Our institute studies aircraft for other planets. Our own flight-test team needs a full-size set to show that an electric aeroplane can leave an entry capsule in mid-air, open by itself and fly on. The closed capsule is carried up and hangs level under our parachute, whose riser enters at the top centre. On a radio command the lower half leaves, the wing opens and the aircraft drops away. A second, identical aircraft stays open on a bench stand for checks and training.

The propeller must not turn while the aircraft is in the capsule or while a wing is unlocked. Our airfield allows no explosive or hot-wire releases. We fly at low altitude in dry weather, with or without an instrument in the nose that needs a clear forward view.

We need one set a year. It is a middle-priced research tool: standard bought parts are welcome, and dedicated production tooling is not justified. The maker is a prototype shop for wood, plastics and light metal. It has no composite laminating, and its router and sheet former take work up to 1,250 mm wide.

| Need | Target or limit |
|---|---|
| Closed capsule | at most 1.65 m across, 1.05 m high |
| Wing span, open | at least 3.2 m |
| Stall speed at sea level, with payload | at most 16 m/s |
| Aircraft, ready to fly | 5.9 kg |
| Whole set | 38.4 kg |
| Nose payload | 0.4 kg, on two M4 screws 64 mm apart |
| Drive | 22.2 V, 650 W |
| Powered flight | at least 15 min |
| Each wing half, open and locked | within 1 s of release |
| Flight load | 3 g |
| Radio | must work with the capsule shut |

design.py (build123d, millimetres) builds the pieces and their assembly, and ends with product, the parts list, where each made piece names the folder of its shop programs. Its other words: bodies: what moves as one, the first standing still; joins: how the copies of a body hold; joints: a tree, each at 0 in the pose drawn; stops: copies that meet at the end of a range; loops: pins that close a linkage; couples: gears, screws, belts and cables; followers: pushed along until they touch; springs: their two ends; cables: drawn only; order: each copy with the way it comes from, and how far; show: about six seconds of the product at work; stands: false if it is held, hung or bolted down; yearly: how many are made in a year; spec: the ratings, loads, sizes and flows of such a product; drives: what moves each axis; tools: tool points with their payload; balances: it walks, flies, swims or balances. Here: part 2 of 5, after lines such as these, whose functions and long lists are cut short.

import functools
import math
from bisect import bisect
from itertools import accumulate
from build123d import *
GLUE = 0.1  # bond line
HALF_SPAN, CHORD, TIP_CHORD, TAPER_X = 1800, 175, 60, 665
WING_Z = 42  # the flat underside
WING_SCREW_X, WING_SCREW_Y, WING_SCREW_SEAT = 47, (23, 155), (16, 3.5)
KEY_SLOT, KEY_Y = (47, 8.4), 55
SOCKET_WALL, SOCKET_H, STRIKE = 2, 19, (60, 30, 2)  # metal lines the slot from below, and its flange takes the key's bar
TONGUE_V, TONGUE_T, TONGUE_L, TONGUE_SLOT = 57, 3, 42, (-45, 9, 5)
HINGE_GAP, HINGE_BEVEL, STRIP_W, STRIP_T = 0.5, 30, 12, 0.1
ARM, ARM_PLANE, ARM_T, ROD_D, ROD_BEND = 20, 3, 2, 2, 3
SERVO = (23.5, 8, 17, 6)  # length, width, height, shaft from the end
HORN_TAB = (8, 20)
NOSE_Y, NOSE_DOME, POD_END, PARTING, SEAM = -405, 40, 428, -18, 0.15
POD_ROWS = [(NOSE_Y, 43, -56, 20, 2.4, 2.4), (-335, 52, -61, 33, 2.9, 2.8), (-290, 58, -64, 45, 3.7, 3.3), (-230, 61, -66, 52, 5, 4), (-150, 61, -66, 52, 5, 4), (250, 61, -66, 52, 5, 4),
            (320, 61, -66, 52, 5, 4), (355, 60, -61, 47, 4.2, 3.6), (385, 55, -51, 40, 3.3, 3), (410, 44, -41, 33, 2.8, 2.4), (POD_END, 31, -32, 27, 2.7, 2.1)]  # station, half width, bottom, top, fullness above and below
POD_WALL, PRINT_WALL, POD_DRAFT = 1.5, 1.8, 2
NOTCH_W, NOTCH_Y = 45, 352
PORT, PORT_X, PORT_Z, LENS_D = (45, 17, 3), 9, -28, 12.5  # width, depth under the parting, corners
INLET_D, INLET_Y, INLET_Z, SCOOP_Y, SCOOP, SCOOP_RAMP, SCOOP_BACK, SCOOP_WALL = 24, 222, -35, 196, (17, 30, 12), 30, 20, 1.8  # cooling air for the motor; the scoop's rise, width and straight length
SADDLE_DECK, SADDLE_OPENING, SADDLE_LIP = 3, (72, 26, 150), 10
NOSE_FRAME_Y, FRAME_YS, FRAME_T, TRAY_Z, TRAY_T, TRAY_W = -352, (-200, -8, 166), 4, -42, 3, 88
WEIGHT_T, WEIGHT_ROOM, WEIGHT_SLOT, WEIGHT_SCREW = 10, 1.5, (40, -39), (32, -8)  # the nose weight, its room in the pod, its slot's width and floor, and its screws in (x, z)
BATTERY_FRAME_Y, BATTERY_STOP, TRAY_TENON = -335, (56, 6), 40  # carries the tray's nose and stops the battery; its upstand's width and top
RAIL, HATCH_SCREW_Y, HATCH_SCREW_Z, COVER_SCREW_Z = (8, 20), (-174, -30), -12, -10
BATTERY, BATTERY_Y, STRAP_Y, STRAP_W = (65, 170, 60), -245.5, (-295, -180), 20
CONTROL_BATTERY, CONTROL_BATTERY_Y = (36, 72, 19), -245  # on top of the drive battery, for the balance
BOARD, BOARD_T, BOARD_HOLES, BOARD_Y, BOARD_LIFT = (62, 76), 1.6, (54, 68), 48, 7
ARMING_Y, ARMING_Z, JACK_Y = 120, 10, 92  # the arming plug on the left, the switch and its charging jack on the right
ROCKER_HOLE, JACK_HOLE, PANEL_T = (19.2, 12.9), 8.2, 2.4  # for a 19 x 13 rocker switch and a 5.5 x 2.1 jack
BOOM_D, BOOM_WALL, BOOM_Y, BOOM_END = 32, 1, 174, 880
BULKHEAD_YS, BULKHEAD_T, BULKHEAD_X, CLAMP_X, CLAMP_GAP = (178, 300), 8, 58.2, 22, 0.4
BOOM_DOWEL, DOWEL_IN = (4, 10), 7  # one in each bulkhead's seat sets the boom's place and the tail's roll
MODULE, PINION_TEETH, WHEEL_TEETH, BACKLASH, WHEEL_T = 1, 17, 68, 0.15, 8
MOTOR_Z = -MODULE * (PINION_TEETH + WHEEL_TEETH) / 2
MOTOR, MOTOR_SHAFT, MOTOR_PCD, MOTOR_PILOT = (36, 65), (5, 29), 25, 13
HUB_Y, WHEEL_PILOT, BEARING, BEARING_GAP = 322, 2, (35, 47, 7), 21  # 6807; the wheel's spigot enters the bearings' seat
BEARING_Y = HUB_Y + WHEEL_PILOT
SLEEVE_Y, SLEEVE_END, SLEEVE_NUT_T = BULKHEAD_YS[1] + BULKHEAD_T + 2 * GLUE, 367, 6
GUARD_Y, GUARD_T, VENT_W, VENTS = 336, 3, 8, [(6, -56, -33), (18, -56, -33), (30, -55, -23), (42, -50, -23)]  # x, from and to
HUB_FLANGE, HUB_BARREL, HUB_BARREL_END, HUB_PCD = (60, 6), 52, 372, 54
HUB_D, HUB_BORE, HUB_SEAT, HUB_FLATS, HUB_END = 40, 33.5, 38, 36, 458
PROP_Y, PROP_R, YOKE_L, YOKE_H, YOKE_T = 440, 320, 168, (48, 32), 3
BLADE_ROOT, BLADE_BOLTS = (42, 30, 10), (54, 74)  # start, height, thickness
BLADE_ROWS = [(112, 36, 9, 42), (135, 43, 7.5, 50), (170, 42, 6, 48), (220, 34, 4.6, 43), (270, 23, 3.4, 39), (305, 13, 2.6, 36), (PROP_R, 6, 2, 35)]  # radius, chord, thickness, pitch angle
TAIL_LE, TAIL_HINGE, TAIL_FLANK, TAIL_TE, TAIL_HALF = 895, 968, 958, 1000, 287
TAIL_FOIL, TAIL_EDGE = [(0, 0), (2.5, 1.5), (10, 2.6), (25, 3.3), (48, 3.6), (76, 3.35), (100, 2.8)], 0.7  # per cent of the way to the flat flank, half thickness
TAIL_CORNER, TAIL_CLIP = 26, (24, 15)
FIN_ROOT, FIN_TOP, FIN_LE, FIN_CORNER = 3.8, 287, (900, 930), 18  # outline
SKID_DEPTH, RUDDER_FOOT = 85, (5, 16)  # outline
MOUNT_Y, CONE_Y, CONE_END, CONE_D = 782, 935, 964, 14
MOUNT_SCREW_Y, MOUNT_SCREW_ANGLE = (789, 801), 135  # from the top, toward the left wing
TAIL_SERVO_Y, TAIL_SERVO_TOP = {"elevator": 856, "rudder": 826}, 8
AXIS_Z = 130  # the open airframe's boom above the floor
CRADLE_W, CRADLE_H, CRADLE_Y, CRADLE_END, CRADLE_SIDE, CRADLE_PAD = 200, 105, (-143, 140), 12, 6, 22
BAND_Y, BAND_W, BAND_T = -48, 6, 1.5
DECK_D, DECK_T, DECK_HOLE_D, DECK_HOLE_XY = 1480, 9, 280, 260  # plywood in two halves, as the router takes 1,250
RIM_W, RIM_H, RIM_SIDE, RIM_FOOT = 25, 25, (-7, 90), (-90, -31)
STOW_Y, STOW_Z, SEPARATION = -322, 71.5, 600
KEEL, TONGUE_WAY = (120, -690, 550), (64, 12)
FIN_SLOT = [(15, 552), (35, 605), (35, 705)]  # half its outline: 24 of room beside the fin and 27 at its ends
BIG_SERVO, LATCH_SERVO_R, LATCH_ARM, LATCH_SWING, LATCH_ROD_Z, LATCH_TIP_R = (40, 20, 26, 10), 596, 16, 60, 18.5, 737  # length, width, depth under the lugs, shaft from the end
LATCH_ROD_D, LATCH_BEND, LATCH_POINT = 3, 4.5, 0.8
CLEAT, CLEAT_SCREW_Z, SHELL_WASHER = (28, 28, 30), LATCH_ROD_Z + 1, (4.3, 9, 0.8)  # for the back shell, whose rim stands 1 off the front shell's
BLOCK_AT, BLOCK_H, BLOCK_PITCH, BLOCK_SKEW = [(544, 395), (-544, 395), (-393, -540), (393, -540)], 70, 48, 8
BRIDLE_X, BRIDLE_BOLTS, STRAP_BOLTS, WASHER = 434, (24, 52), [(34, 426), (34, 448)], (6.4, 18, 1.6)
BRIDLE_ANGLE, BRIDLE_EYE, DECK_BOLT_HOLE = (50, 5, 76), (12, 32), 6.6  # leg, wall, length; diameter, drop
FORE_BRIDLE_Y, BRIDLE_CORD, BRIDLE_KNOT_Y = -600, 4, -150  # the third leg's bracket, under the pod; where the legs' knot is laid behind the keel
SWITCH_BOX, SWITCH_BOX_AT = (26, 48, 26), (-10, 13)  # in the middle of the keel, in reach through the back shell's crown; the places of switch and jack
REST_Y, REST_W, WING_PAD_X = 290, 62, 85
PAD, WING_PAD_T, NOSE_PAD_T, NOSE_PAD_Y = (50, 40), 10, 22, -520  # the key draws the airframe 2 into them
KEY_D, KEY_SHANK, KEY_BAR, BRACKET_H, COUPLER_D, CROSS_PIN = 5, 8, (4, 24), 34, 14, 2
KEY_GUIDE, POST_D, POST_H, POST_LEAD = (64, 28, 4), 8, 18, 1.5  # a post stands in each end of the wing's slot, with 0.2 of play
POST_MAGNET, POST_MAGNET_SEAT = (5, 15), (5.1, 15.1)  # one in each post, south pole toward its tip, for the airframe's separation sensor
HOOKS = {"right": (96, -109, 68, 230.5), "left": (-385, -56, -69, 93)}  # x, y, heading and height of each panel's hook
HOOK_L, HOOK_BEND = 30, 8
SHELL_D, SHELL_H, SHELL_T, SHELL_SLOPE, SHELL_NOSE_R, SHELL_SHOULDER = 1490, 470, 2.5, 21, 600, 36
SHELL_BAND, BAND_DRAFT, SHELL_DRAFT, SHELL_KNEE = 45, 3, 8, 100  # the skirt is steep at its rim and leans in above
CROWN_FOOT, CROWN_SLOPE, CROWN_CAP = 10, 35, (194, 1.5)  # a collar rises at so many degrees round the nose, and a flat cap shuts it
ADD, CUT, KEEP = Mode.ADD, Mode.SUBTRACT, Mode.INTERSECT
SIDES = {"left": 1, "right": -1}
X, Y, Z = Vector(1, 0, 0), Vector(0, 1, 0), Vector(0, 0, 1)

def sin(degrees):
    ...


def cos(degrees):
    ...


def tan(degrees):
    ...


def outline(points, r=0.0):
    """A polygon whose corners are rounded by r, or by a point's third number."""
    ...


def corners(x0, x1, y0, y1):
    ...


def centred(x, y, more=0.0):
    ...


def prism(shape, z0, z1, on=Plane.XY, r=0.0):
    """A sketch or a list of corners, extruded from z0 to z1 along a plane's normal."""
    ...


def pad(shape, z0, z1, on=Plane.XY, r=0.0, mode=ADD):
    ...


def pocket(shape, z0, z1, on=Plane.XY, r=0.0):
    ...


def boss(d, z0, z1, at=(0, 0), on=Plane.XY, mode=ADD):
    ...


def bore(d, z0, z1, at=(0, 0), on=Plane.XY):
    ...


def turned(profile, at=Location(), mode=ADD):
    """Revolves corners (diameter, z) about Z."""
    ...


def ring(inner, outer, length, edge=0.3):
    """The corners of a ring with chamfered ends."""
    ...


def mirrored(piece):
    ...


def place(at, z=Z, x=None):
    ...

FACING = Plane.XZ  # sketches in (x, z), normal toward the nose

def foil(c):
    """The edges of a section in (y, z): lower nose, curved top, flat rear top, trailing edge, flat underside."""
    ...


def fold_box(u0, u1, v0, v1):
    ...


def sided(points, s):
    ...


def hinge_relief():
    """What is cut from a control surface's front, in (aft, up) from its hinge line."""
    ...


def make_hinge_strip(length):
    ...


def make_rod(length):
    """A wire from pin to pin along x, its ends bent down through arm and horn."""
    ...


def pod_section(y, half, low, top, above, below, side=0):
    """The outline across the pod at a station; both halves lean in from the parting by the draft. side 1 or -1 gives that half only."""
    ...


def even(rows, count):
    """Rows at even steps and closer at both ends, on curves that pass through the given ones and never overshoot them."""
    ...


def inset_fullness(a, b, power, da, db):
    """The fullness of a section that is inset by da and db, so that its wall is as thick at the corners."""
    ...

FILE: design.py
@functools.cache
def pod_rows(wall):
    """Sections from nose to tail, a wall's thickness inside the skin."""
    y, half, low, top, above, below = POD_ROWS[0]
    dome = [(y + NOSE_DOME * (1 - (1 - f ** 2.1) ** 0.62), half * f, PARTING + (low - PARTING) * f, PARTING + (top - PARTING) * f, 2 + (above - 2) * f, 2 + (below - 2) * f) for f in (0.1, 0.25, 0.4, 0.55, 0.7, 0.82, 0.92)]
    rows = even(dome + POD_ROWS[1:], 84)
    if not wall:
        return rows
    inner = []
    for before, row, after in zip(rows[:1] + rows, rows, rows[1:] + rows[-1:]):
        step, grow = after[0] - before[0], [b - a for a, b in zip(before[1:4], after[1:4])]
        lean = math.atan2(grow[0], step) if row[0] < 0 else 0  # round the nose, the inner section moves aft
        inset = [wall * (math.hypot(1, g / step) - math.sin(lean) * abs(g) / step) for g in grow]
        powers = [inset_fullness(row[1], abs(z - PARTING), power, inset[0], by) for z, power, by in ((row[3], row[4], inset[2]), (row[2], row[5], inset[1]))]
        inner.append([row[0] + wall * math.sin(lean), row[1] - inset[0], row[2] + inset[1], row[3] - inset[2], *powers])
    return inner


@functools.cache
def pod_form(side, wall=0.0):
    """The pod's upper (1) or lower (-1) half as a solid, or the room inside it."""
    return Solid.make_loft([pod_section(*row, side) for row in pod_rows(wall)])


def pod_outline(y, wall, side=0):
    """The pod's section at a station, as a sketch in (x, z)."""
    rows = pod_rows(wall)
    k = min(bisect([r[0] for r in rows], y), len(rows) - 1)
    t = (y - rows[k - 1][0]) / (rows[k][0] - rows[k - 1][0])
    row = [a + (b - a) * t for a, b in zip(rows[k - 1], rows[k])]
    return FACING.to_local_coords(Face(pod_section(0, *row[1:], side)))


def pod_half(side, wall, y0, y1):
    """A length of the pod's upper or lower shell."""
    add(pod_form(side))
    pad(corners(-80, 80, y0, y1), *sorted((PARTING + side * SEAM, side * 100)), mode=KEEP)
    add(pod_form(side, wall), mode=CUT)


POD_TAIL, HATCH_HOLE = POD_END - 1, 3.2


@functools.cache
def make_pod_belly():
    with BuildPart() as part:
        pod_half(-1, POD_WALL, NOSE_Y - 5, POD_TAIL)
        pocket(corners(-PORT[0] / 2, PORT[0] / 2, PARTING - PORT[1], 0), -NOSE_Y - 20, -NOSE_Y + 5, FACING, r=PORT[2])
        bore(INLET_D, -70, 70, (INLET_Y, INLET_Z), Plane.YZ)
    return part.part


def make_left_scoop():
    """Turns the airstream through the belly's inlet onto the motor."""
    (rise, width, straight), side = SCOOP, POD_ROWS[4][1]
    x, y, foot = side + rise, SCOOP_Y + straight, side - 10
    end, knee = y + (rise - SCOOP_WALL) / tan(SCOOP_BACK), y - SCOOP_WALL * tan(SCOOP_RAMP / 2)
    with BuildPart() as part:
        pad([(foot, SCOOP_Y), (x, SCOOP_Y), (x, y, 30), (side + SCOOP_WALL, end), (foot, end)], INLET_Z - width / 2, INLET_Z + width / 2)  # it is bonded by its solid tail
        pocket([(foot, SCOOP_Y), (x - SCOOP_WALL, SCOOP_Y), (x - SCOOP_WALL, knee, 30 - SCOOP_WALL), (foot, knee + (x - SCOOP_WALL - foot) / tan(SCOOP_RAMP))], INLET_Z - width / 2 + SCOOP_WALL, INLET_Z + width / 2 - SCOOP_WALL)
        pocket(pod_outline(0, -GLUE, -1), -end, 0, FACING)
        pocket(corners(0, side - 3.4, SCOOP_Y, end), INLET_Z - width, INLET_Z)  # a land on its lower edge
    return part.part


def make_right_scoop():
    return mirrored(make_left_scoop())


@functools.cache
def make_hatch():
    with BuildPart() as part:
        pod_half(1, POD_WALL, NOSE_Y - 5, -2 * SEAM)
        for y in HATCH_SCREW_Y:
            bore(HATCH_HOLE, -70, 70, (y, HATCH_SCREW_Z), Plane.YZ)
    return part.part


RAIL_X = POD_ROWS[4][1] - POD_WALL - 0.45
SADDLE_PANEL = Plane((-POD_ROWS[4][1], 0, ARMING_Z), x_dir=Y, z_dir=-X)  # in reach from outside, also when the airframe is stowed


def switch_holes(on, switch, jack):
    """Through a panel, at two places along its x."""
    pocket([(switch + x, y) for x, y in centred(*ROCKER_HOLE)], -PANEL_T - 3, 1, on)
    bore(JACK_HOLE, -PANEL_T - 3, 1, (jack, 0), on)


@functools.cache
def make_saddle():
    """The pod's back under the wing."""
    y0, y1 = 2 * SEAM, CHORD - 2 * SEAM
    with BuildPart() as part:
        pad(pod_outline(0, 0, 1), -y1, -y0, FACING)
        pad(corners(-70, 70, y0, y1), PARTING + SEAM, WING_Z, mode=KEEP)
        room = prism(pod_outline(0, PRINT_WALL + 0.4, 1), -y1 - 1, 1, FACING) & prism(corners(-70, 70, -1, y1 + 1), PARTING, WING_Z - SADDLE_DECK)
        add(room, mode=CUT)
        for y in WING_SCREW_Y:
            arch = prism(pod_outline(0, 1, 1), -y - 5, -y + 5, FACING) & prism(corners(-70, 70, y0, y1), PARTING + SEAM, WING_Z - 1)
            add(arch - prism([(-56, PARTING - 1), (56, PARTING - 1), (41, WING_Z - 14), (36, WING_Z - 7), (-36, WING_Z - 7), (-41, WING_Z - 14)], -y1, 0, FACING))
        for s in SIDES.values():
            pad(sided([(RAIL_X - 0.1, PARTING - SADDLE_LIP), (RAIL_X + 0.3, PARTING + SEAM), (RAIL_X + 1.5, PARTING + SEAM), (RAIL_X + 1.2, PARTING + 10), (RAIL_X - 2, PARTING + 6), (RAIL_X - 2, PARTING - SADDLE_LIP)], s), -FRAME_YS[2] + 1, -y0, FACING)
            for y in WING_SCREW_Y:
                bore(5, WING_Z - 8, WING_Z, (s * WING_SCREW_X, y))  # heat-set insert M4
                bore(4.4, WING_Z - 14, WING_Z, (s * WING_SCREW_X, y))
        pocket(corners(-SADDLE_OPENING[0] / 2, SADDLE_OPENING[0] / 2, SADDLE_OPENING[1] + 4, SADDLE_OPENING[2] - 2), WING_Z - 10, WING_Z, r=8)
        for x, y in BOARD_POSTS[:2]:
            bore(7, WING_Z - SADDLE_DECK - 1, WING_Z, (x, BOARD_Y + y))  # for the driver
        pocket(corners(ARMING_Y - 8.1, ARMING_Y + 8.1, ARMING_Z - 4.2, ARMING_Z + 4.2), 50, 70, Plane.YZ)  # XT60 socket
        pad(corners(JACK_Y - 11, ARMING_Y + 14, -9.5, 9.5), -PANEL_T - 1, 0, SADDLE_PANEL, r=3)
        pocket(corners(JACK_Y - 9, ARMING_Y + 12, -8, 8), -PANEL_T - 3, -PANEL_T, SADDLE_PANEL, r=2)
        switch_holes(SADDLE_PANEL, ARMING_Y, JACK_Y)
    return part.part


COVER_SEAT = POD_ROWS[4][1] - 0.8


@functools.cache
def make_drive_cover():
    with BuildPart() as part:
        pod_half(1, PRINT_WALL, CHORD + 2 * SEAM, POD_TAIL)
        add(prism(pod_outline(CHORD, 1, 1), -CHORD - 2.1, -CHORD - 2 * SEAM, FACING) & prism(corners(-70, 70, CHORD, CHORD + 3), WING_Z - 6, 70))
        pocket(corners(-NOTCH_W / 2, NOTCH_W / 2, NOTCH_Y, POD_END + 10), 8, 70, r=3)
        pocket(pod_outline(POD_TAIL, PRINT_WALL - 0.5), -POD_END, 5 - POD_TAIL, FACING)  # a land on the lip
        pocket([(POD_TAIL - 9, 27), (POD_TAIL + 1, 14), (POD_TAIL + 1, 27)], -40, 40, Plane.YZ)
        for y in BULKHEAD_YS:
            at = (y + BULKHEAD_T / 2, COVER_SCREW_Z)
            for a, b, c in ((BULKHEAD_X + 0.05, COVER_SEAT, 70), (-BULKHEAD_X - 0.05, -COVER_SEAT, -70)):
                boss(8, *sorted((a, b)), at, Plane.YZ)
                bore(6.4, *sorted((b, c)), at, Plane.YZ)
            bore(3.4, -70, 70, at, Plane.YZ)
    return part.part


FAIRING_Y = 142


def make_wing_fairing():
    """Carries the pod's crown over the wing's trailing edge."""
    flank = foil(CHORD)[2]
    a, b = flank @ 0, flank @ 1
    with BuildPart() as part:
        pad(pod_outline(0, 0, 1), -CHORD, -FAIRING_Y, FACING)
        pocket([(a.X, WING_Z + a.Y + GLUE), (b.X, WING_Z + b.Y + GLUE), (b.X, PARTING - 1), (a.X, PARTING - 1)], -70, 70, Plane.YZ)
        pad([(-20, FAIRING_Y), (20, FAIRING_Y), (38, 152), (41, 161), (47, 166), (47, CHORD), (-47, CHORD), (-47, 166), (-41, 161), (-38, 152)], 0, 70, r=2, mode=KEEP)
    return part.part


WEIGHT_SCREWS = [(s * WEIGHT_SCREW[0], WEIGHT_SCREW[1]) for s in SIDES.values()]


def make_nose_frame():
    """Lies flat in (x, z)."""
    with BuildPart() as part:
        pad(pod_outline(NOSE_FRAME_Y, POD_WALL + GLUE), 0, FRAME_T)
        pocket(corners(-22, 22, -4, 11), 0, FRAME_T, r=6)
        bore(4, 0, FRAME_T, (-PORT_X, PORT_Z))
        bore(8, 0, FRAME_T, (PORT_X, PORT_Z))
        for at in WEIGHT_SCREWS:
            bore(4.5, 0, FRAME_T, at)
    return part.part


def make_nose_weight():
    """Lies flat in (x, z). It balances the airframe from behind the nose frame, round the pitot's sensor and the leads; its two screws also take a payload's bracket."""
    with BuildPart() as part:
        pad(pod_outline(NOSE_FRAME_Y, POD_WALL + WEIGHT_ROOM), 0, WEIGHT_T)
        pocket(corners(-WEIGHT_SLOT[0] / 2, WEIGHT_SLOT[0] / 2, WEIGHT_SLOT[1], 70), 0, WEIGHT_T, r=5)
        for at in WEIGHT_SCREWS:
            bore(4, 0, WEIGHT_T, at)  # M4
    return part.part


def make_pod_frame():
    """Lies flat in (x, z)."""
    with BuildPart() as part:
        pad(pod_outline(0, POD_WALL + GLUE, -1), 0, FRAME_T)
        pocket(corners(-70, 70, PARTING - 0.5, 0), 0, FRAME_T)
        pocket(corners(-TRAY_W / 2 - 2.5, TRAY_W / 2 + 2.5, TRAY_Z, 0), 0, FRAME_T, r=2)
        pocket(corners(-26, 26, TRAY_Z - 15, TRAY_Z - 7), 0, FRAME_T, r=3.9)
    return part.part


def make_battery_frame():
    """Lies flat in (x, z)."""
    with BuildPart() as part:
        pad(pod_outline(BATTERY_FRAME_Y, POD_WALL + GLUE, -1), 0, FRAME_T)
        pocket(corners(-70, 70, PARTING - 0.5, 0), 0, FRAME_T)
        pad(corners(-BATTERY_STOP[0] / 2, BATTERY_STOP[0] / 2, PARTING - 8, BATTERY_STOP[1]), 0, FRAME_T, r=6)
        pocket(corners(-TRAY_TENON / 2 - GLUE, TRAY_TENON / 2 + GLUE, TRAY_Z, TRAY_TOP + GLUE), 0, FRAME_T)
    return part.part


def make_gear_guard():
    """Lies flat in (x, z). It keeps fingers from the pinion; the scoops' air passes the motor and these vents, and leaves at the pod's tail."""
    with BuildPart() as part:
        pad(pod_outline(GUARD_Y + GUARD_T, POD_WALL + GLUE, -1), 0, GUARD_T)
        pocket(corners(-70, 70, PARTING - 0.5, 0), 0, GUARD_T)
        bore(HUB_BARREL + 3, 0, GUARD_T)
        for x, z0, z1 in VENTS + sided(VENTS, -1):
            pocket(corners(x - VENT_W / 2, x + VENT_W / 2, z0, z1), 0, GUARD_T, r=3)
    return part.part


def make_upper_guard():
    """Lies flat in (x, z). It shuts the gears off from the notch in the drive cover."""
    r = HUB_BARREL / 2 + 1.5
    with BuildPart() as part:
        pad(pod_outline(GUARD_Y + GUARD_T, PRINT_WALL + GLUE, 1), 0, GUARD_T)
        pocket(corners(-70, 70, PARTING - 1, PARTING + 0.5), 0, GUARD_T)
        bore(2 * r, 0, GUARD_T)
        pocket(corners(-r, r, PARTING, 0), 0, GUARD_T)
    return part.part


TRAY_Y, TRAY_END = BATTERY_FRAME_Y + FRAME_T + GLUE, BULKHEAD_YS[0] - GLUE  # it sets the front bulkhead's place
TRAY_TOP = TRAY_Z + GLUE + TRAY_T
STRAP_X = BATTERY[0] / 2


def make_tray():
    with BuildPart() as part:
        half = [(TRAY_TENON / 2, BATTERY_FRAME_Y, 1), (TRAY_TENON / 2, TRAY_Y, 0), (38, TRAY_Y), (TRAY_W / 2, TRAY_Y + 30), (TRAY_W / 2, TRAY_END)]
        pad(half + sided(half[::-1], -1), 0, TRAY_T, r=3)
        for y in STRAP_Y:
            for s in SIDES.values():
                pocket(sided(corners(STRAP_X - 0.5, STRAP_X + 2.5, y - STRAP_W / 2 - 2, y + STRAP_W / 2 + 2), s), 0, TRAY_T, r=1.4)
        pocket(corners(-18, 18, BOARD_Y - 28, BOARD_Y + 28), 0, TRAY_T, r=8)
    return part.part


RAIL_L, RAIL_RISE, RAIL_PILOT = FRAME_YS[1] - FRAME_YS[0] - FRAME_T - 2 * GLUE, 2, 2


def make_hatch_rail():
    """Its origin is on the outer face, at the parting and halfway along."""
    with BuildPart() as part:
        pad(corners(-RAIL[0], 0, -RAIL_L / 2, RAIL_L / 2), RAIL_RISE - RAIL[1] / 2, RAIL_RISE + RAIL[1] / 2)
        for y in HATCH_SCREW_Y:
            bore(RAIL_PILOT, -RAIL[0], 0, (y - sum(HATCH_SCREW_Y) / 2, HATCH_SCREW_Z - PARTING), Plane.YZ)
    return part.part


BOARD_POSTS = corners(-BOARD_HOLES[0] / 2, BOARD_HOLES[0] / 2, -BOARD_HOLES[1] / 2, BOARD_HOLES[1] / 2)


def make_board():
    with BuildPart() as part:
        pad(corners(-BOARD[0] / 2, BOARD[0] / 2, -BOARD[1] / 2, BOARD[1] / 2), 0, BOARD_T)
        for at in BOARD_POSTS:
            bore(2.4, 0, BOARD_T, at)
    return part.part


def make_board_mount():
    with BuildPart() as part:
        pad(corners(-BOARD[0] / 2, BOARD[0] / 2, -BOARD[1] / 2, BOARD[1] / 2), 0, BOARD_LIFT - 3, r=4)
        pocket(corners(-BOARD[0] / 2 + 8, BOARD[0] / 2 - 8, -BOARD[1] / 2 + 8, BOARD[1] / 2 - 8), 0, BOARD_LIFT, r=4)
        for at in BOARD_POSTS:
            turned([(0, 0), (7.6, 0), (7.6, BOARD_LIFT - 3), (6, BOARD_LIFT), (0, BOARD_LIFT)], Pos(at))
            bore(1.95, 0, BOARD_LIFT, at)
    return part.part


# Propeller drive; round pieces are built along z, which points aft

TAIL_ARM_X, BOOM_SLOT_FLOOR = TAIL_SERVO_TOP + ARM_PLANE, 4
ELEVATOR_SLOT = corners(TAIL_ARM_X - 1, 20, TAIL_SERVO_Y["elevator"] - 12, BOOM_END + 5)
RUDDER_SLOT = corners(TAIL_SERVO_Y["rudder"] - 12, BOOM_END + 5, TAIL_ARM_X - 1, TAIL_ARM_X + ARM_T + 1)


MOUNT_SCREWS = [place((BOOM_D / 2 * sin(MOUNT_SCREW_ANGLE), y, BOOM_D / 2 * cos(MOUNT_SCREW_ANGLE)), (sin(MOUNT_SCREW_ANGLE), 0, cos(MOUNT_SCREW_ANGLE)), Y) for y in MOUNT_SCREW_Y]
MOUNT_SCREW_HOLE, TAPPING_PILOT = 3.2, 2.3
DOWEL_YS, DOWEL_HOLE, DOWEL_SEAT = [y + BULKHEAD_T / 2 for y in BULKHEAD_YS], BOOM_DOWEL[0] + 0.1, (BOOM_DOWEL[0] - 0.02, DOWEL_IN + 1)


def make_boom():
    with BuildPart() as part:
        boss(BOOM_D, -BOOM_END, -BOOM_Y, on=FACING)
        bore(BOOM_D - 2 * BOOM_WALL, -BOOM_END, -BOOM_Y, on=FACING)
        pocket(ELEVATOR_SLOT, -20, -BOOM_SLOT_FLOOR, r=2.1)
        pocket(RUDDER_SLOT, BOOM_SLOT_FLOOR, 20, Plane.YZ, r=1.6)
        for at in MOUNT_SCREWS:
            bore(MOUNT_SCREW_HOLE, -3, 1, on=Plane(at))
        for y in DOWEL_YS:
            bore(DOWEL_HOLE, -BOOM_D, 0, (0, y))
    return part.part


CLAMP_H, CLAMP_TAP, COVER_TAP = 11, (4, 10, 13), (3, 7, 9)  # a tapped hole is its diameter, thread and depth


def make_bulkhead():
    """Lies flat in (x, z). It holds the boom, and the rear one the motor."""
    with BuildPart() as part:
        pad(pod_outline(BULKHEAD_YS[0], POD_WALL + GLUE, -1), 0, BULKHEAD_T)
        pocket(corners(-70, 70, PARTING - 1, 0), 0, BULKHEAD_T)
        pad(corners(-BULKHEAD_X, BULKHEAD_X, PARTING - 1, -CLAMP_GAP), 0, BULKHEAD_T)
        bore(BOOM_D, 0, BULKHEAD_T)
        bore(MOTOR_PILOT, 0, BULKHEAD_T, (0, MOTOR_Z))
        turned([(0, 1), (DOWEL_SEAT[0], 1), (DOWEL_SEAT[0], -DOWEL_SEAT[1]), (0, -DOWEL_SEAT[1] - 0.3 * DOWEL_SEAT[0])], place((0, -BOOM_D / 2, BULKHEAD_T / 2), Y), CUT)
        for s in SIDES.values():
            bore(3.4, 0, BULKHEAD_T, (s * MOTOR_PCD / 2, MOTOR_Z))
            pocket(sided([(21, -19), (47, -17), (49, -44), (38, -54), (21, -57)], s), 0, BULKHEAD_T, r=5)
            tapped(*CLAMP_TAP, place((s * CLAMP_X, -CLAMP_GAP, BULKHEAD_T / 2), Y))
            tapped(*COVER_TAP, place((s * BULKHEAD_X, COVER_SCREW_Z, BULKHEAD_T / 2), X * s))
    return part.part


def make_clamp_cap():
    """Lies flat in (x, z)."""
    with BuildPart() as part:
        with BuildSketch():
            Circle(BOOM_D / 2 + 4)
            add(outline(corners(-CLAMP_X - 5, CLAMP_X + 5, 0, CLAMP_H)))
            add(outline(corners(-30, 30, -30, CLAMP_GAP)), mode=CUT)
            Circle(BOOM_D / 2, mode=CUT)
        extrude(amount=BULKHEAD_T)
        for s in SIDES.values():
            bore(4.5, -CLAMP_H, 0, (s * CLAMP_X, BULKHEAD_T / 2), FACING)
    return part.part


BEARING_STACK = 2 * BEARING[2] + BEARING_GAP
RACE = (39, 43.5)  # the rings' inner shoulders


SLEEVE_THREAD, SLEEVE_RELIEF = BEARING_Y - SLEEVE_Y + BEARING_STACK - 2, (2.65, 1.4)  # where the relief begins; its width, and its depth on the diameter


def make_sleeve():
    d, seat, end, hole = BEARING[0], BEARING_Y - SLEEVE_Y, SLEEVE_END - SLEEVE_Y, BOOM_D + 0.1
    a, b, neck = SLEEVE_THREAD, SLEEVE_THREAD + SLEEVE_RELIEF[0], d - SLEEVE_RELIEF[1]
    with BuildPart() as part:
        turned([(hole, 0), (RACE[0] - 1, 0), (RACE[0] - 0.4, 0.3), (RACE[0] - 0.4, seat), (d, seat), (d, a), (neck, a), (neck, b), (d, b), (d, end - 0.6), (d - 1.2, end), (hole, end)])  # M35 x 1
    return part.part


def make_inner_spacer():
    with BuildPart() as part:
        turned(ring(BEARING[0] + 0.2, RACE[0] - 0.4, BEARING_GAP, 0.2))
    return part.part


def make_outer_spacer():
    with BuildPart() as part:
        turned(ring(RACE[1] + 0.5, BEARING[1] - 0.1, BEARING_GAP, 0.2))
    return part.part


NUT_FLAT = 1


def make_ring_nut(thread, outer, height):
    with BuildPart() as part:
        turned(ring(thread, outer, height))
        for s in SIDES.values():
            pocket(sided(corners(outer / 2 - NUT_FLAT, outer, -outer, outer), s), height / 2, height)
    return part.part


def make_sleeve_nut():
    return make_ring_nut(BEARING[0], 41, SLEEVE_NUT_T)


def make_yoke_nut():
    return make_ring_nut(HUB_SEAT, 44, 8)

YOKE_Y = PROP_Y - BLADE_ROOT[2] / 2 - YOKE_T
HUB_SCREWS = [(HUB_PCD / 2 * cos(45 + 90 * k), HUB_PCD / 2 * sin(45 + 90 * k)) for k in range(4)]


def make_hub():
    """Its origin is the face that the wheel is screwed to."""
    barrel, seat, end, shoulder = HUB_BARREL_END - HUB_Y, YOKE_Y - HUB_Y, HUB_END - HUB_Y, WHEEL_PILOT + BEARING_STACK
    with BuildPart() as part:
        turned([(BEARING[1] + 1, 0), (HUB_FLANGE[0], 0), HUB_FLANGE, (HUB_BARREL, HUB_FLANGE[1]), (HUB_BARREL, barrel - 4), (HUB_D, barrel + 2), (HUB_D, seat), (HUB_SEAT, seat), (HUB_SEAT, end - 0.6), (HUB_SEAT - 1.2, end),  # M38 x 1
                (HUB_BORE, end), (HUB_BORE, barrel - 3), (RACE[1] + 0.5, barrel - 3), (RACE[1] + 0.5, shoulder), (BEARING[1], shoulder), (BEARING[1], 0.5)])
        for s in SIDES.values():
            pocket(corners(-30, 30, *sorted((s * HUB_FLATS / 2, s * 30))), seat, end)
        for at in HUB_SCREWS:
            bore(3, 0, HUB_FLANGE[1], at)  # M3
    return part.part


def gear(teeth):
    """Involute teeth, 20 degrees, the first on +x."""
    pitch = MODULE * teeth / 2
    base, root, tip = pitch * cos(20), pitch - 1.25 * MODULE, pitch + MODULE
    involute = lambda r: math.tan(a := math.acos(min(base / r, 1))) - a
    half = lambda r: math.degrees((math.pi * MODULE / 2 - BACKLASH) / (2 * pitch) + involute(pitch) - involute(r))
    at = lambda r, a: Vector(r * cos(a), r * sin(a))
    radii, edges, step = [root, pitch - 0.4 * MODULE, tip], [], 360 / teeth
    for k in range(teeth):
        a = k * step
        edges += [Edge.make_three_point_arc(*(at(r, a - half(r)) for r in radii)), Edge.make_line(at(tip, a - half(tip)), at(tip, a + half(tip))),
                  Edge.make_three_point_arc(*(at(r, a + half(r)) for r in radii[::-1])), Edge.make_line(at(root, a + half(root)), at(root, a + step - half(root)))]
    return Face(Wire(edges))


MAGNET, MAGNET_R, MAGNET_SEAT, WHEEL_BORE = (4, 6), 27.5, (4.1, 6.1), 42
WHEEL_SPIGOT, WHEEL_HOLE, WHEEL_SINK = [(BEARING[1] - 0.04, WHEEL_T), (BEARING[1] - 0.04, WHEEL_T + WHEEL_PILOT - 0.4), (BEARING[1] - 0.84, WHEEL_T + WHEEL_PILOT)], 3.2, (6, 3.2)


def make_wheel():
    with BuildPart() as part:
        pad(gear(WHEEL_TEETH), 0, WHEEL_T)
        turned([(0, WHEEL_T), *WHEEL_SPIGOT, (0, WHEEL_T + WHEEL_PILOT)])
        bore(WHEEL_BORE, 0, WHEEL_T + WHEEL_PILOT)
        for at in HUB_SCREWS:
            bore(WHEEL_HOLE, 0, WHEEL_T, at)
            bore(WHEEL_SINK[0], 0, WHEEL_SINK[1], at)
        bore(MAGNET_SEAT[0], WHEEL_T - MAGNET_SEAT[1], WHEEL_T, (0, MAGNET_R))  # the hub's flange shuts the magnet in
    return part.part


PINION_T, PINION_HUB = WHEEL_T + 1, (14, 7)


def make_pinion():
    with BuildPart() as part:
        pad(gear(PINION_TEETH), 0, PINION_T)
        boss(PINION_HUB[0], PINION_T, PINION_T + PINION_HUB[1])
        bore(MOTOR_SHAFT[0], 0, 20)
        bore(3, 0, 10, (0, PINION_T + PINION_HUB[1] / 2), Plane.YZ)  # M3
    return part.part


BLADE_HOLES = [(s * x, 0) for s in SIDES.values() for x in BLADE_BOLTS]


def make_yoke_plate():
    with BuildPart() as part:
        top = [(YOKE_L / 2, YOKE_H[1] / 2, 4), (0, YOKE_H[0] / 2 + 0.3, 60), (-YOKE_L / 2, YOKE_H[1] / 2, 4)]
        pad(top + [(x, -y, r) for x, y, r in top[::-1]], 0, YOKE_T)
        with BuildSketch():
            Circle(HUB_SEAT / 2 + 0.1)
            Rectangle(50, HUB_FLATS + 0.2, mode=KEEP)
        extrude(amount=YOKE_T, mode=CUT)
        for at in BLADE_HOLES:
            bore(4.1, 0, YOKE_T, at)
    return part.part


def make_yoke_spacer():
    with BuildPart() as part:
        turned(ring(HUB_SEAT + 0.2, 43, BLADE_ROOT[2]))
    return part.part


def blade_section(x, c, thick, pitch, fullness=0.0):
    """A section at radius x: a cambered foil, or with fullness 1 a rounded bar. The blade moves toward -y and blows toward +z."""
    points = []
    for k in range(16):
        along, up = round(cos(22.5 * k), 9), round(sin(22.5 * k), 9)
        thin = Vector(along, up * (0.72 + 0.28 * along) * 1.3 + 0.5 * (1 - along ** 2))
        full = Vector(math.copysign(abs(along) ** 0.5, along), math.copysign(abs(up) ** 0.5, up))
        p = thin + (full - thin) * fullness
        points.append(Vector(x, -p.X * c / 2, -p.Y * thick / 2).rotate(Axis.X, pitch))
    ways = [(points[k + 1] - points[k - 1]) / 2 for k in (0, 8)]
    return Wire([Edge.make_spline(half, ends, parameters=list(range(9)), scale=False) for half, ends in ((points[:9], ways), (points[8:] + points[:1], ways[::-1]))])


@functools.cache
def blade_form():
    start, high, thick = BLADE_ROOT
    root = [(x, high, thick + 1.2, 0, 1) for x in (start - 4, YOKE_L / 2 - 12, YOKE_L / 2)]
    rows = even([*root, (YOKE_L / 2 + 14, high + 2, thick, 20, 0.55), *((*row, 0) for row in BLADE_ROWS)], 48)
    return Solid.make_loft([blade_section(*row) for row in rows])


@functools.cache
def make_blade():
    """x is the radius; its origin is on the propeller's axis."""
    start, high, thick = BLADE_ROOT
    with BuildPart() as part:
        add(blade_form())
        pocket(corners(0, start, -high, high), -high, high)
        for s in SIDES.values():
            pocket(corners(0, YOKE_L / 2 + 0.5, -high, high), *sorted((s * thick / 2, s * high)))  # flats for the yoke
        for x in BLADE_BOLTS:
            bore(4.1, -thick, thick, (x, 0))
    return part.part


# Tail: each surface is built flat, x along its span, y as on the airframe

def tail_section(x, front, more=0.0):
    """A symmetric section from its leading edge to the tail's end; its rear flanks are flat."""
    rows = [Vector(x, front - more + (TAIL_FLANK - front + more) * u / 100, h + more * bool(u)) for u, h in TAIL_FOIL]
    end, edges = Vector(x, TAIL_TE, TAIL_EDGE + more), []
    run = [0, *accumulate(math.hypot((b[0] - a[0]) * 0.6, b[1] - a[1]) for a, b in zip(TAIL_FOIL, TAIL_FOIL[1:]))]
    for way in (1, -1):
        flip = lambda p: Vector(p.X, p.Y, way * p.Z)
        edges += [Edge.make_spline([flip(p) for p in rows], [Z * way, flip(end - rows[-1]).normalized() * (TAIL_FLANK - front) / 60], parameters=run, scale=False), Edge.make_line(flip(rows[-1]), flip(end))]
    return Wire([*edges, Edge.make_line(end, (x, TAIL_TE, -end.Z))])


def fin_front(x):
    return FIN_LE[0] + (FIN_LE[1] - FIN_LE[0]) * x / FIN_TOP


@functools.cache
def tail_form(kind, more=0.0):
    ends = {"tailplane": [(x, TAIL_LE) for x in (-TAIL_HALF - 5, TAIL_HALF + 5)], "fin": [(x, fin_front(x)) for x in (0, FIN_TOP + 5)], "skid": [(x, FIN_LE[0]) for x in (0, SKID_DEPTH + 5)]}[kind]
    return Solid.make_loft([tail_section(*end, more) for end in ends], ruled=True)


def flank_z(y):
    return TAIL_FOIL[-1][1] + (TAIL_EDGE - TAIL_FOIL[-1][1]) * (y - TAIL_FLANK) / (TAIL_TE - TAIL_FLANK)


TAIL_HINGE_Z = flank_z(TAIL_HINGE) + GLUE + STRIP_T / 2
TAIL_FRAME = Plane((0, TAIL_HINGE, TAIL_HINGE_Z), x_dir=Y, z_dir=X)  # sketches in (aft, up)
TAIL_FIXED = TAIL_HINGE - HINGE_GAP


def tail_plan(name):
    half = {"tailplane": [(TAIL_HALF, TAIL_LE - 0.3, TAIL_CORNER), (TAIL_HALF, TAIL_FIXED)],
            "elevator": [(TAIL_HALF, TAIL_HINGE), (TAIL_HALF, TAIL_TE - TAIL_CLIP[1], 4), (TAIL_HALF - TAIL_CLIP[0], TAIL_TE + 0.05)]}
    return {**{k: v + sided(v[::-1], -1) for k, v in half.items()},
            "fin": [(FIN_ROOT, fin_front(FIN_ROOT) - 0.3), (FIN_TOP, FIN_LE[1] - 0.3, FIN_CORNER), (FIN_TOP, TAIL_FIXED), (FIN_ROOT, TAIL_FIXED)],
            "rudder": [(RUDDER_FOOT[0], TAIL_HINGE), (FIN_TOP, TAIL_HINGE), (FIN_TOP - 6, TAIL_TE + 0.05), (RUDDER_FOOT[1], TAIL_TE + 0.05)],
            "skid": [(FIN_ROOT, FIN_LE[0] - 0.3), (40, FIN_LE[0] - 0.3), (SKID_DEPTH, FIN_LE[0] + 40, 20), (SKID_DEPTH, TAIL_TE + 0.05), (RUDDER_FOOT[1] + 2, TAIL_TE + 0.05), (FIN_ROOT, CONE_END)]}[name]


TAIL_HORN_SLOT = corners(TAIL_ARM_X - GLUE, TAIL_ARM_X + ARM_T + GLUE, TAIL_HINGE + HORN_TAB[0] - 5.2, TAIL_HINGE + HORN_TAB[1] - 6.8)


def make_tail_surface(name, form, moves=False):
    with BuildPart() as part:
        add(tail_form(form))
        pad(tail_plan(name), -10, 10, mode=KEEP)
        if moves:
            pocket(hinge_relief(), -400, 400, TAIL_FRAME)
            pocket(TAIL_HORN_SLOT, -10, 10, r=1.05)
    return part.part


def make_tailplane():
    return make_tail_surface("tailplane", "tailplane")


def make_elevator():
    return make_tail_surface("elevator", "tailplane", True)


def make_fin():
    return make_tail_surface("fin", "fin")


def make_rudder():
    return make_tail_surface("rudder", "fin", True)


def make_skid():
    return make_tail_surface("skid", "skid")


RUDDER_STRIP = (RUDDER_FOOT[1], FIN_TOP - 3)


def make_elevator_strip():
    with BuildPart() as part:
        add(make_hinge_strip(2 * TAIL_HALF - 4))
        pocket(corners(-CONE_D / 2 - 2, CONE_D / 2 + 2, -STRIP_W, CONE_END + 1 - TAIL_HINGE), 0, STRIP_T)
    return part.part


def make_rudder_strip():
    return make_hinge_strip(RUDDER_STRIP[1] - RUDDER_STRIP[0])


def make_tail_horn():
    with BuildPart() as part:
        front, rear = HORN_TAB[0] - 4, HORN_TAB[1] - 8
        pad([(front, -1.2), (front, -5), (-3.4, -ARM + 1), (2.8, -ARM - 2), (rear, -5), (rear, -1.2)], 0, ARM_T)
        boss(7.2, 0, ARM_T, (0, -ARM))
        bore(ROD_D + 0.05, 0, ARM_T, (0, -ARM))
    return part.part


TAIL_ROD = {name: math.hypot(TAIL_HINGE - y, TAIL_HINGE_Z) for name, y in TAIL_SERVO_Y.items()}


def make_elevator_rod():
    return make_rod(TAIL_ROD["elevator"])


def make_rudder_rod():
    return make_rod(TAIL_ROD["rudder"])


UPRIGHT, DOWNWARD = Rot(0, -90, 0), Rot(0, 90, 0)  # turn a tail surface from flat into a fin


@functools.cache
def make_tail_mount():
    """Plugs into the boom, beds both tail servos, and takes the tailplane and the fins."""
    plug, aft = BOOM_D - 2 * BOOM_WALL - 0.2, place((0, 0, 0), Y)
    with BuildPart() as part:
        turned([(0, MOUNT_Y), (plug - 2, MOUNT_Y), (plug, MOUNT_Y + 1), (plug, BOOM_END - 1.1), (plug, BOOM_END + GLUE), (BOOM_D, BOOM_END + 1.2), (BOOM_D, CONE_Y), (BOOM_D - 5, CONE_Y + 14), (CONE_D, CONE_END), (0, CONE_END)], aft)
        turned([(0, 867), (plug - 4, 867), (plug - 4, TAIL_LE - 15), (0, TAIL_LE - 2)], aft, CUT)
        for turn, y in ((Location(), TAIL_SERVO_Y["elevator"]), (UPRIGHT, TAIL_SERVO_Y["rudder"])):
            on = Plane(turn * Plane.YZ.location)
            pocket(corners(y - SERVO[0] + SERVO[3] - 0.2, y + SERVO[3] + 0.2, -SERVO[1] / 2 - 0.15, SERVO[1] / 2 + 0.15), TAIL_SERVO_TOP - SERVO[2] - GLUE, 20, on)
            pocket([(y - 6, 4), (y + 6, 4), (y + 12, -16), (y - 12, -16)], TAIL_ARM_X - 1, 20, on)
        bore(9, -868, -MOUNT_Y, (-6, -6), FACING)
        for at in MOUNT_SCREWS:
            bore(TAPPING_PILOT, -11, 0, on=Plane(at))
        add([tail_form("tailplane", 0.2), UPRIGHT * tail_form("skid", 0.2), DOWNWARD * tail_form("skid", 0.2)], mode=CUT)
    return part.part


# Cradle

def cradle_seat(more):
    """The pod's underside grown by more, open to the top, in (x, z) from the floor."""
    with BuildSketch() as sketch:
        add(Pos(0, AXIS_Z) * pod_outline(0, -more, -1))
    return sketch.sketch


def make_cradle_end():
    """Lies flat in (x, z)."""
    with BuildPart() as part:
        pad(corners(-CRADLE_W / 2 + CRADLE_SIDE, CRADLE_W / 2 - CRADLE_SIDE, 0, CRADLE_H), 0, CRADLE_END)
        pocket(cradle_seat(CRADLE_PAD), 0, CRADLE_END)
        for s in SIDES.values():
            pad(sided(corners(CRADLE_W / 2 - CRADLE_SIDE, CRADLE_W / 2, *CRADLE_TENON), s), 0, CRADLE_END)
    return part.part


CRADLE_TENON = (25, 75)


def make_cradle_pad():
    with BuildPart() as part:
        pad(cradle_seat(CRADLE_PAD - GLUE), 0, 10)
        pocket(cradle_seat(0), 0, 10)
        pocket(corners(-CRADLE_W, CRADLE_W, CRADLE_H + 2, AXIS_Z), 0, 10)
    return part.part


BAND_PEG_Z = 88


def make_cradle_side():
    """Lies flat in (y, z)."""
    with BuildPart() as part:
        pad(corners(*CRADLE_Y, 0, CRADLE_H), 0, CRADLE_SIDE)
        for y in (CRADLE_Y[0], CRADLE_Y[1] - CRADLE_END):
            pocket(corners(y - 0.1, y + CRADLE_END + 0.1, CRADLE_TENON[0] - 0.1, CRADLE_TENON[1] + 0.1), 0, CRADLE_SIDE)
        pocket(corners(BAND_Y - 5, BAND_Y + 5, BAND_PEG_Z - 3, BAND_PEG_Z + 3), 0, CRADLE_SIDE, r=2)
    return part.part


def make_cradle_floor():
    with BuildPart() as part:
        pad(corners(-CRADLE_W / 2 + CRADLE_SIDE + GLUE, CRADLE_W / 2 - CRADLE_SIDE - GLUE, CRADLE_Y[0] + CRADLE_END + GLUE, CRADLE_Y[1] - CRADLE_END - GLUE), 0, CRADLE_SIDE)
    return part.part


def make_band():
    """Runs over the pod, down outside each side board and in through its slot."""
    x, crown = CRADLE_W / 2 + BAND_T / 2, pod_section(0, *pod_rows(-BAND_T / 2 - 0.1)[40][1:], 1).edges().sort_by(SortBy.LENGTH)[-1]
    over = sorted(((p.X, p.Z + AXIS_Z) for p in (crown @ (k / 40) for k in range(9, 32))), reverse=True)
    tail = [(x - CRADLE_SIDE - BAND_T, BAND_PEG_Z + 12), (x - CRADLE_SIDE - BAND_T, BAND_PEG_Z + 3 - BAND_T / 2), (x, BAND_PEG_Z + 3 - BAND_T / 2), (x, CRADLE_H + 0.4)]
    line = [Vector(p) for p in tail + over + sided(tail[::-1], -1)]
    sides = [[], []]
    for before, p, after in zip(line[:1] + line, line, line[1:] + line[-1:]):
        ways = [w.normalized() for w in (p - before, after - p) if w.length]
        mean = sum(ways, Vector()).normalized()
        for edge, s in zip(sides, (1, -1)):
            q = p + Z.cross(mean) * (s * BAND_T / 2 / mean.dot(ways[0]))
            edge.append((q.X, q.Y))
    with BuildPart() as part:
        pad(sides[0] + sides[1][::-1], -BAND_W / 2, BAND_W / 2, FACING)
    return part.part


# Deck

LATCH_ANGLES = (45, 135, 225, 315)
LATCH_OFFSET = LATCH_ARM * cos(LATCH_SWING / 2)
LATCH_PIN_R = LATCH_SERVO_R - LATCH_ARM * sin(LATCH_SWING / 2)
LUG_HOLES = (-BIG_SERVO[3] - 4, BIG_SERVO[0] - BIG_SERVO[3] + 4)
LUG_T, LUG_HOLE, LATCH_GUIDE = 2.5, 3.2, 4
LUG_Y, NUT_PLATE = (-5, 5), (6, 18, 4)
LUGS = [(x, y) for x in LUG_HOLES for y in LUG_Y]
DECK_KEY_Y = STOW_Y + KEY_Y
BRACKET_HOLES = corners(-BRIDLE_BOLTS[0] / 2, BRIDLE_BOLTS[0] / 2, -BRIDLE_BOLTS[1] / 2, BRIDLE_BOLTS[1] / 2)
BRIDLE_HOLES = [(s * BRIDLE_X + x, y) for s in SIDES.values() for x, y in BRACKET_HOLES]
FORE_BRIDLE_HOLES = [(y, FORE_BRIDLE_Y + x) for x, y in BRACKET_HOLES]
LEAD_HOLE = 10  # lets a servo plug through


def latch_seat(angle):
    """A latch servo's shaft on the deck's face; x points at the rim, and the rod lies toward -y."""
    return Rot(0, 0, angle) * Pos(LATCH_SERVO_R, LATCH_OFFSET, 0)


def servo_window(on):
    pocket(corners(-BIG_SERVO[3] - 0.5, BIG_SERVO[0] - BIG_SERVO[3] + 0.5, -BIG_SERVO[1] / 2 - 0.5, BIG_SERVO[1] / 2 + 0.5), -12, 1, on, r=1.6)
    for at in LUGS:
        bore(LUG_HOLE, -12, 1, at, on)


def key_slot(z0, z1):
    pocket(corners(-KEY_BAR[1] / 2 - 3, KEY_BAR[1] / 2 + 3, DECK_KEY_Y - KEY_SHANK / 2 - 0.5, DECK_KEY_Y + KEY_SHANK / 2 + 0.5), z0, z1, r=3.2)


def make_deck_half(s):
    with BuildPart() as part:
        boss(DECK_D, -DECK_T, 0)
        pocket(sided(corners(-DECK_D, GLUE / 2, -DECK_D, DECK_D), s), -DECK_T, 0)
        for y in (DECK_HOLE_XY, -DECK_HOLE_XY):
            bore(DECK_HOLE_D, -DECK_T, 0, (s * DECK_HOLE_XY, y))
        pocket(FIN_SLOT + sided(FIN_SLOT[::-1], -1), -DECK_T, 0, r=10)
        key_slot(-DECK_T, 0)
        pocket(sided([(x, STOW_Y + y) for x, y in fold_box(-TONGUE_WAY[0] / 2, TONGUE_WAY[0] / 2, TONGUE_V - TONGUE_WAY[1] / 2, TONGUE_V + TONGUE_WAY[1] / 2)], s), -DECK_T, 0, r=3.5)
        for angle in LATCH_ANGLES:
            servo_window(Plane(latch_seat(angle)))
        for at in BRIDLE_HOLES + FORE_BRIDLE_HOLES + STRAP_BOLTS:
            bore(DECK_BOLT_HOLE, -DECK_T, 0, at)
        for hook in HOOKS.values():
            bore(KEY_D + 0.5, -DECK_T, 0, hook[:2])
        for angle in LATCH_ANGLES:
            bore(LEAD_HOLE, -DECK_T, 0, ((LATCH_SERVO_R - 40) * cos(angle + 1.5), (LATCH_SERVO_R - 40) * sin(angle + 1.5)))
    return part.part


def make_right_deck():
    return make_deck_half(1)


def make_left_deck():
    return make_deck_half(-1)


def make_keel():
    """Splices the halves from behind."""
    with BuildPart() as part:
        pad(corners(-KEEL[0] / 2, KEEL[0] / 2, *KEEL[1:]), 0, DECK_T, r=20)
        key_slot(0, DECK_T)
        for at in FORE_BRIDLE_HOLES + STRAP_BOLTS:
            bore(DECK_BOLT_HOLE, 0, DECK_T, at)
    return part.part


def make_rim(start, end):
    with BuildPart() as part:
        with BuildSketch(Plane.XZ.rotated((0, 0, start))):
            with Locations((DECK_D / 2 - RIM_W / 2, RIM_H / 2)):
                Rectangle(RIM_W, RIM_H)
        revolve(axis=Axis.Z, revolution_arc=end - start)
        for angle in LATCH_ANGLES:
            bore(LATCH_GUIDE, DECK_D / 2 - RIM_W - 1, DECK_D / 2 + 1, (0, LATCH_ROD_Z - GLUE), Plane.YZ.rotated((0, 0, angle)))
    return part.part


def make_right_rim():
    return make_rim(RIM_SIDE[0], RIM_SIDE[1] - 0.01)


def make_left_rim():
    return mirrored(make_right_rim())


def make_right_foot_rim():
    return make_rim(RIM_FOOT[0] + 0.01, RIM_FOOT[1])


def make_left_foot_rim():
    return mirrored(make_right_foot_rim())


LATCH_LEG = LATCH_BEND + ARM_T + 3


def make_latch_rod():
    with BuildPart() as part:
        with BuildLine(Plane.XZ) as path:
            FilletPolyline((0, -LATCH_LEG), (0, 0), (LATCH_TIP_R - LATCH_PIN_R, 0), radius=LATCH_BEND)
        with BuildSketch(Plane.XY.offset(-LATCH_LEG)):
            Circle(LATCH_ROD_D / 2)
        sweep(path=path.line)
        chamfer([part.edges().sort_by(Axis.Z)[0], part.edges().sort_by(Axis.X)[-1]], LATCH_POINT)
    return part.part


def make_nut_plate():
    """Behind the deck, for both screws of a latch servo's lug."""
    with BuildPart() as part:
        Box(*NUT_PLATE, align=(Align.CENTER, Align.CENTER, Align.MIN))
        for y in LUG_Y:
            bore(3, 0, NUT_PLATE[2], (0, y))  # M3
    return part.part


CLEAT_R = round(SHELL_D / 2 - CLEAT[2] * tan(BAND_DRAFT) - 0.4, 1)


def make_shell_cleat():
    """Bonded behind the deck, for a screw of the back shell; x points at the skirt, z away from the deck."""
    deep, wide, high = CLEAT
    with BuildPart() as part:
        pad([(-deep, 0), (0, 0), (0, high - 3), (-4, high), (-18, high), (-deep, 8)], -wide / 2, wide / 2, FACING)
        bore(5, -8, 0, (0, CLEAT_SCREW_Z - GLUE), Plane.YZ)  # heat-set insert M4
        bore(4.4, -14, 0, (0, CLEAT_SCREW_Z - GLUE), Plane.YZ)
    return part.part


PLUNGER, PLUNGER_FLANGE, PLUNGER_PIN, PLUNGER_STROKE = (20, 44), 2, 11, 9


def make_spring_block():
    with BuildPart() as part:
        pad([(-62, 16), (62, 16), (0, -54)], 0, BLOCK_H, r=14)
        for s in SIDES.values():
            bore(PLUNGER[0] + 0.3, BLOCK_H - PLUNGER[1], BLOCK_H, (s * BLOCK_PITCH / 2, 0))
    return part.part


REST_PAD = 4


def make_boom_rest():
    """Lies flat in (x, z) from the deck."""
    with BuildPart() as part:
        pad(corners(-REST_W / 2, REST_W / 2, GLUE, STOW_Z - 2), 0, 25)
        bore(BOOM_D + 2 * REST_PAD, 0, 25, (0, STOW_Z))
    return part.part


def make_rest_pad():
    with BuildPart() as part:
        boss(BOOM_D + 2 * REST_PAD - 2 * GLUE, 0, 10)
        bore(BOOM_D, 0, 10)
        pocket(corners(-30, 30, -2, 30), 0, 10)
    return part.part


def make_pad(thickness):
    with BuildPart() as part:
        pad(centred(*PAD), 0, thickness, r=3)
    return part.part


def make_wing_pad():
    return make_pad(WING_PAD_T)


def make_nose_pad():
    return make_pad(NOSE_PAD_T)


POSTS = [(s * (KEY_SLOT[0] - KEY_SLOT[1]) / 2, 0) for s in SIDES.values()]


def make_key_guide():
    """Bonded on the deck round the key; z as on the deck."""
    lead = POST_LEAD / tan(30)
    with BuildPart() as part:
        pad(centred(*KEY_GUIDE[:2]), 0, KEY_GUIDE[2], r=6)
        for at in POSTS:
            turned([(0, 0), (POST_D, 0), (POST_D, POST_H - lead), (POST_D - 2 * POST_LEAD, POST_H), (0, POST_H)], Pos(at))
            bore(POST_MAGNET_SEAT[0], 0, POST_MAGNET_SEAT[1], at)
        pocket(centred(KEY_BAR[1] + 2, KEY_SHANK + 0.4), 0, KEY_GUIDE[2], r=3.2)
    return part.part


def make_bridle_bracket():
    """An angle for one of the bridle's three legs; it hangs from z = 0."""  # the parachute, whose riser passes the back shell's crown, is no part of the set
    leg, wall, length = BRIDLE_ANGLE
    half = leg / 2
    with BuildPart() as part:
        pad([(-half, 0), (half, 0), (half, -leg), (half - wall, -leg), (half - wall, -wall), (-half, -wall)], -length / 2, length / 2, FACING)
        for at in BRACKET_HOLES:
            bore(DECK_BOLT_HOLE, -wall, 0, at)
        bore(BRIDLE_EYE[0], half - wall, half, (0, -BRIDLE_EYE[1]), Plane.YZ)
    return part.part


BOX_FLANGE = 3


def make_battery_box():
    """Shuts the deck's battery in against the keel; it hangs from z = 0, and its origin is between its bolts."""
    w, l, h = (size + 0.4 for size in CONTROL_BATTERY)
    with BuildPart() as part:
        pad(corners(-15 - w, -9, -l / 2 - 3, l / 2 + 3), -h - 2.4, 0, r=3)
        pad(corners(-10, 12, -22, 22), -BOX_FLANGE, 0)
        pocket(corners(-12 - w, -12, -l / 2, l / 2), -h, 0)
        pocket(corners(-17 - w / 2, -7 - w / 2, -l, 0), -14, 0)  # for the lead
        for s in SIDES.values():
            bore(DECK_BOLT_HOLE, -BOX_FLANGE, 0, (0, s * (STRAP_BOLTS[1][1] - STRAP_BOLTS[0][1]) / 2))
    return part.part


BOX_PANEL = Plane((0, 0, SWITCH_BOX[2]), x_dir=Y, z_dir=Z)


def make_switch_box():
    """Bonded behind the keel by its rim; z points away from the deck."""
    wide, long, high = SWITCH_BOX
    with BuildPart() as part:
        pad(centred(wide, long), 0, high, r=4)
        pocket(centred(wide, long, -PANEL_T), 0, high - PANEL_T, r=1.5)
        pocket(corners(-6, 6, -long, 0), 0, 8)  # for the leads
        switch_holes(BOX_PANEL, *SWITCH_BOX_AT)
    return part.part


BRACKET_BASE = 4


def make_key_bracket():
    """Bonded behind the deck; z points away from it, along the key."""
    x0, x1 = LUG_HOLES[0] - 8, LUG_HOLES[1] + 8
    with BuildPart() as part:
        pad(corners(x0, x1, -15, 15), 0, BRACKET_BASE, r=3)
        for a, b in ((x0, -BIG_SERVO[3] - 0.6), (BIG_SERVO[0] - BIG_SERVO[3] + 0.6, x1)):
            pad(corners(a, b, -10, 10), BRACKET_BASE, BRACKET_H)
        bore(KEY_D + 0.3, 0, BRACKET_BASE)
        for at in LUGS:
            bore(TAPPING_PILOT, BRACKET_H - 10, BRACKET_H, at)
    return part.part


SPLINE = (5.9, 4)
COUPLER_L = BRACKET_H - BRACKET_BASE - 0.1 - 8 - 0.5
KEY_GRIP, SPLINE_SEAT = 11, 5
CROSS_PIN_Z, CROSS_HOLE = KEY_GRIP / 2 - 0.1, CROSS_PIN + 0.05  # from a shaft's foot; the hole in the shaft


def make_key_coupler():
    with BuildPart() as part:
        turned([(KEY_D + 0.02, 0), (COUPLER_D - 0.6, 0), (COUPLER_D, 0.3), (COUPLER_D, COUPLER_L - 0.3), (COUPLER_D - 0.6, COUPLER_L), (SPLINE[0] - 0.1, COUPLER_L), (SPLINE[0] - 0.1, COUPLER_L - SPLINE_SEAT), (KEY_D + 0.02, COUPLER_L - SPLINE_SEAT - 0.25)])
        bore(CROSS_PIN - 0.02, -COUPLER_D, COUPLER_D, (0, KEY_GRIP / 2), FACING)
    return part.part


KEY_BAR_Z = STOW_Z - WING_Z + GLUE + STRIKE[2] + KEY_BAR[0] / 2 + 0.02
KEY_FOOT = -2 * DECK_T - 2 * GLUE - BRACKET_BASE - KEY_GRIP
HOOK_FOOT = -DECK_T - GLUE - BRACKET_BASE - KEY_GRIP


def make_release_key():
    """z as on the deck."""
    top, shoulder = KEY_BAR_Z + 6, -2 * DECK_T
    with BuildPart() as part:
        turned([(0, KEY_FOOT), (KEY_D - 1, KEY_FOOT), (KEY_D, KEY_FOOT + 0.5), (KEY_D, shoulder), (KEY_SHANK, shoulder), (KEY_SHANK, top - 1), (KEY_SHANK - 2, top), (0, top)])
        bore(KEY_BAR[0] - 0.03, -KEY_D, KEY_D, (0, KEY_BAR_Z), FACING)
        bore(CROSS_HOLE, -KEY_D, KEY_D, (0, KEY_FOOT + CROSS_PIN_Z), FACING)
    return part.part


def make_hook(heading, height):
    """z as on the deck; the arm points along x."""
    z = height + KEY_D / 2
    with BuildPart() as part:
        with BuildLine(Plane.XZ) as path:
            FilletPolyline((0, HOOK_FOOT), (0, z), (HOOK_L, z), radius=HOOK_BEND)
        with BuildSketch(Plane.XY.offset(HOOK_FOOT)):
            Circle(KEY_D / 2)
        sweep(path=path.line)
        bore(CROSS_HOLE, -KEY_D, KEY_D, (0, HOOK_FOOT + CROSS_PIN_Z), FACING.rotated((0, 0, -heading)))
    return part.part


def make_long_hook():
    return make_hook(*HOOKS["right"][2:])


def make_short_hook():
    return make_hook(*HOOKS["left"][2:])


def make_hook_guide():
    with BuildPart() as part:
        turned([(KEY_D + 0.2, 0), (28, 0), (28, 3), (14, 10), (14, 30), (KEY_D + 0.2, 30)])
    return part.part


# Shell halves: z runs from the apex to the rim

def shell_line(t, more=0.0):
    """The shell's meridian in (r, z), t outside its inner face: collar, crown, cone, shoulder, skirt, knee and band. It runs on by more at both ends."""
    out = lambda angle: Vector(sin(angle), -cos(angle))
    arc = lambda centre, r, first, last: Edge.make_three_point_arc(*(centre + out(angle) * (r + t) for angle in (first, (first + last) / 2, last)))
    a, b, c = SHELL_SLOPE, 90 - SHELL_DRAFT, 90 - BAND_DRAFT
    nose, foot = Vector(0, SHELL_NOSE_R), Vector(SHELL_D / 2 - SHELL_BAND * tan(BAND_DRAFT), SHELL_H - SHELL_BAND) - out(c) * SHELL_KNEE
    p, q = nose.dot(out(a)) + SHELL_NOSE_R - SHELL_SHOULDER, foot.dot(out(b)) + SHELL_KNEE - SHELL_SHOULDER
    centre = Vector(q * cos(a) - p * cos(b), q * sin(a) - p * sin(b)) / sin(b - a)
    crown, shoulder, knee = arc(nose, SHELL_NOSE_R, CROWN_FOOT, a), arc(centre, SHELL_SHOULDER, a, b), arc(foot, SHELL_KNEE, b, c)
    reach = lambda point, angle, z: point + Vector(1 / tan(angle), 1) * (z - point.Y)
    return [Edge.make_line(reach(crown @ 0, CROWN_SLOPE, -more), crown @ 0), crown, Edge.make_line(crown @ 1, shoulder @ 0), shoulder, Edge.make_line(shoulder @ 1, knee @ 0), knee,
            Edge.make_line(knee @ 1, reach(knee @ 1, c, SHELL_H + more))]
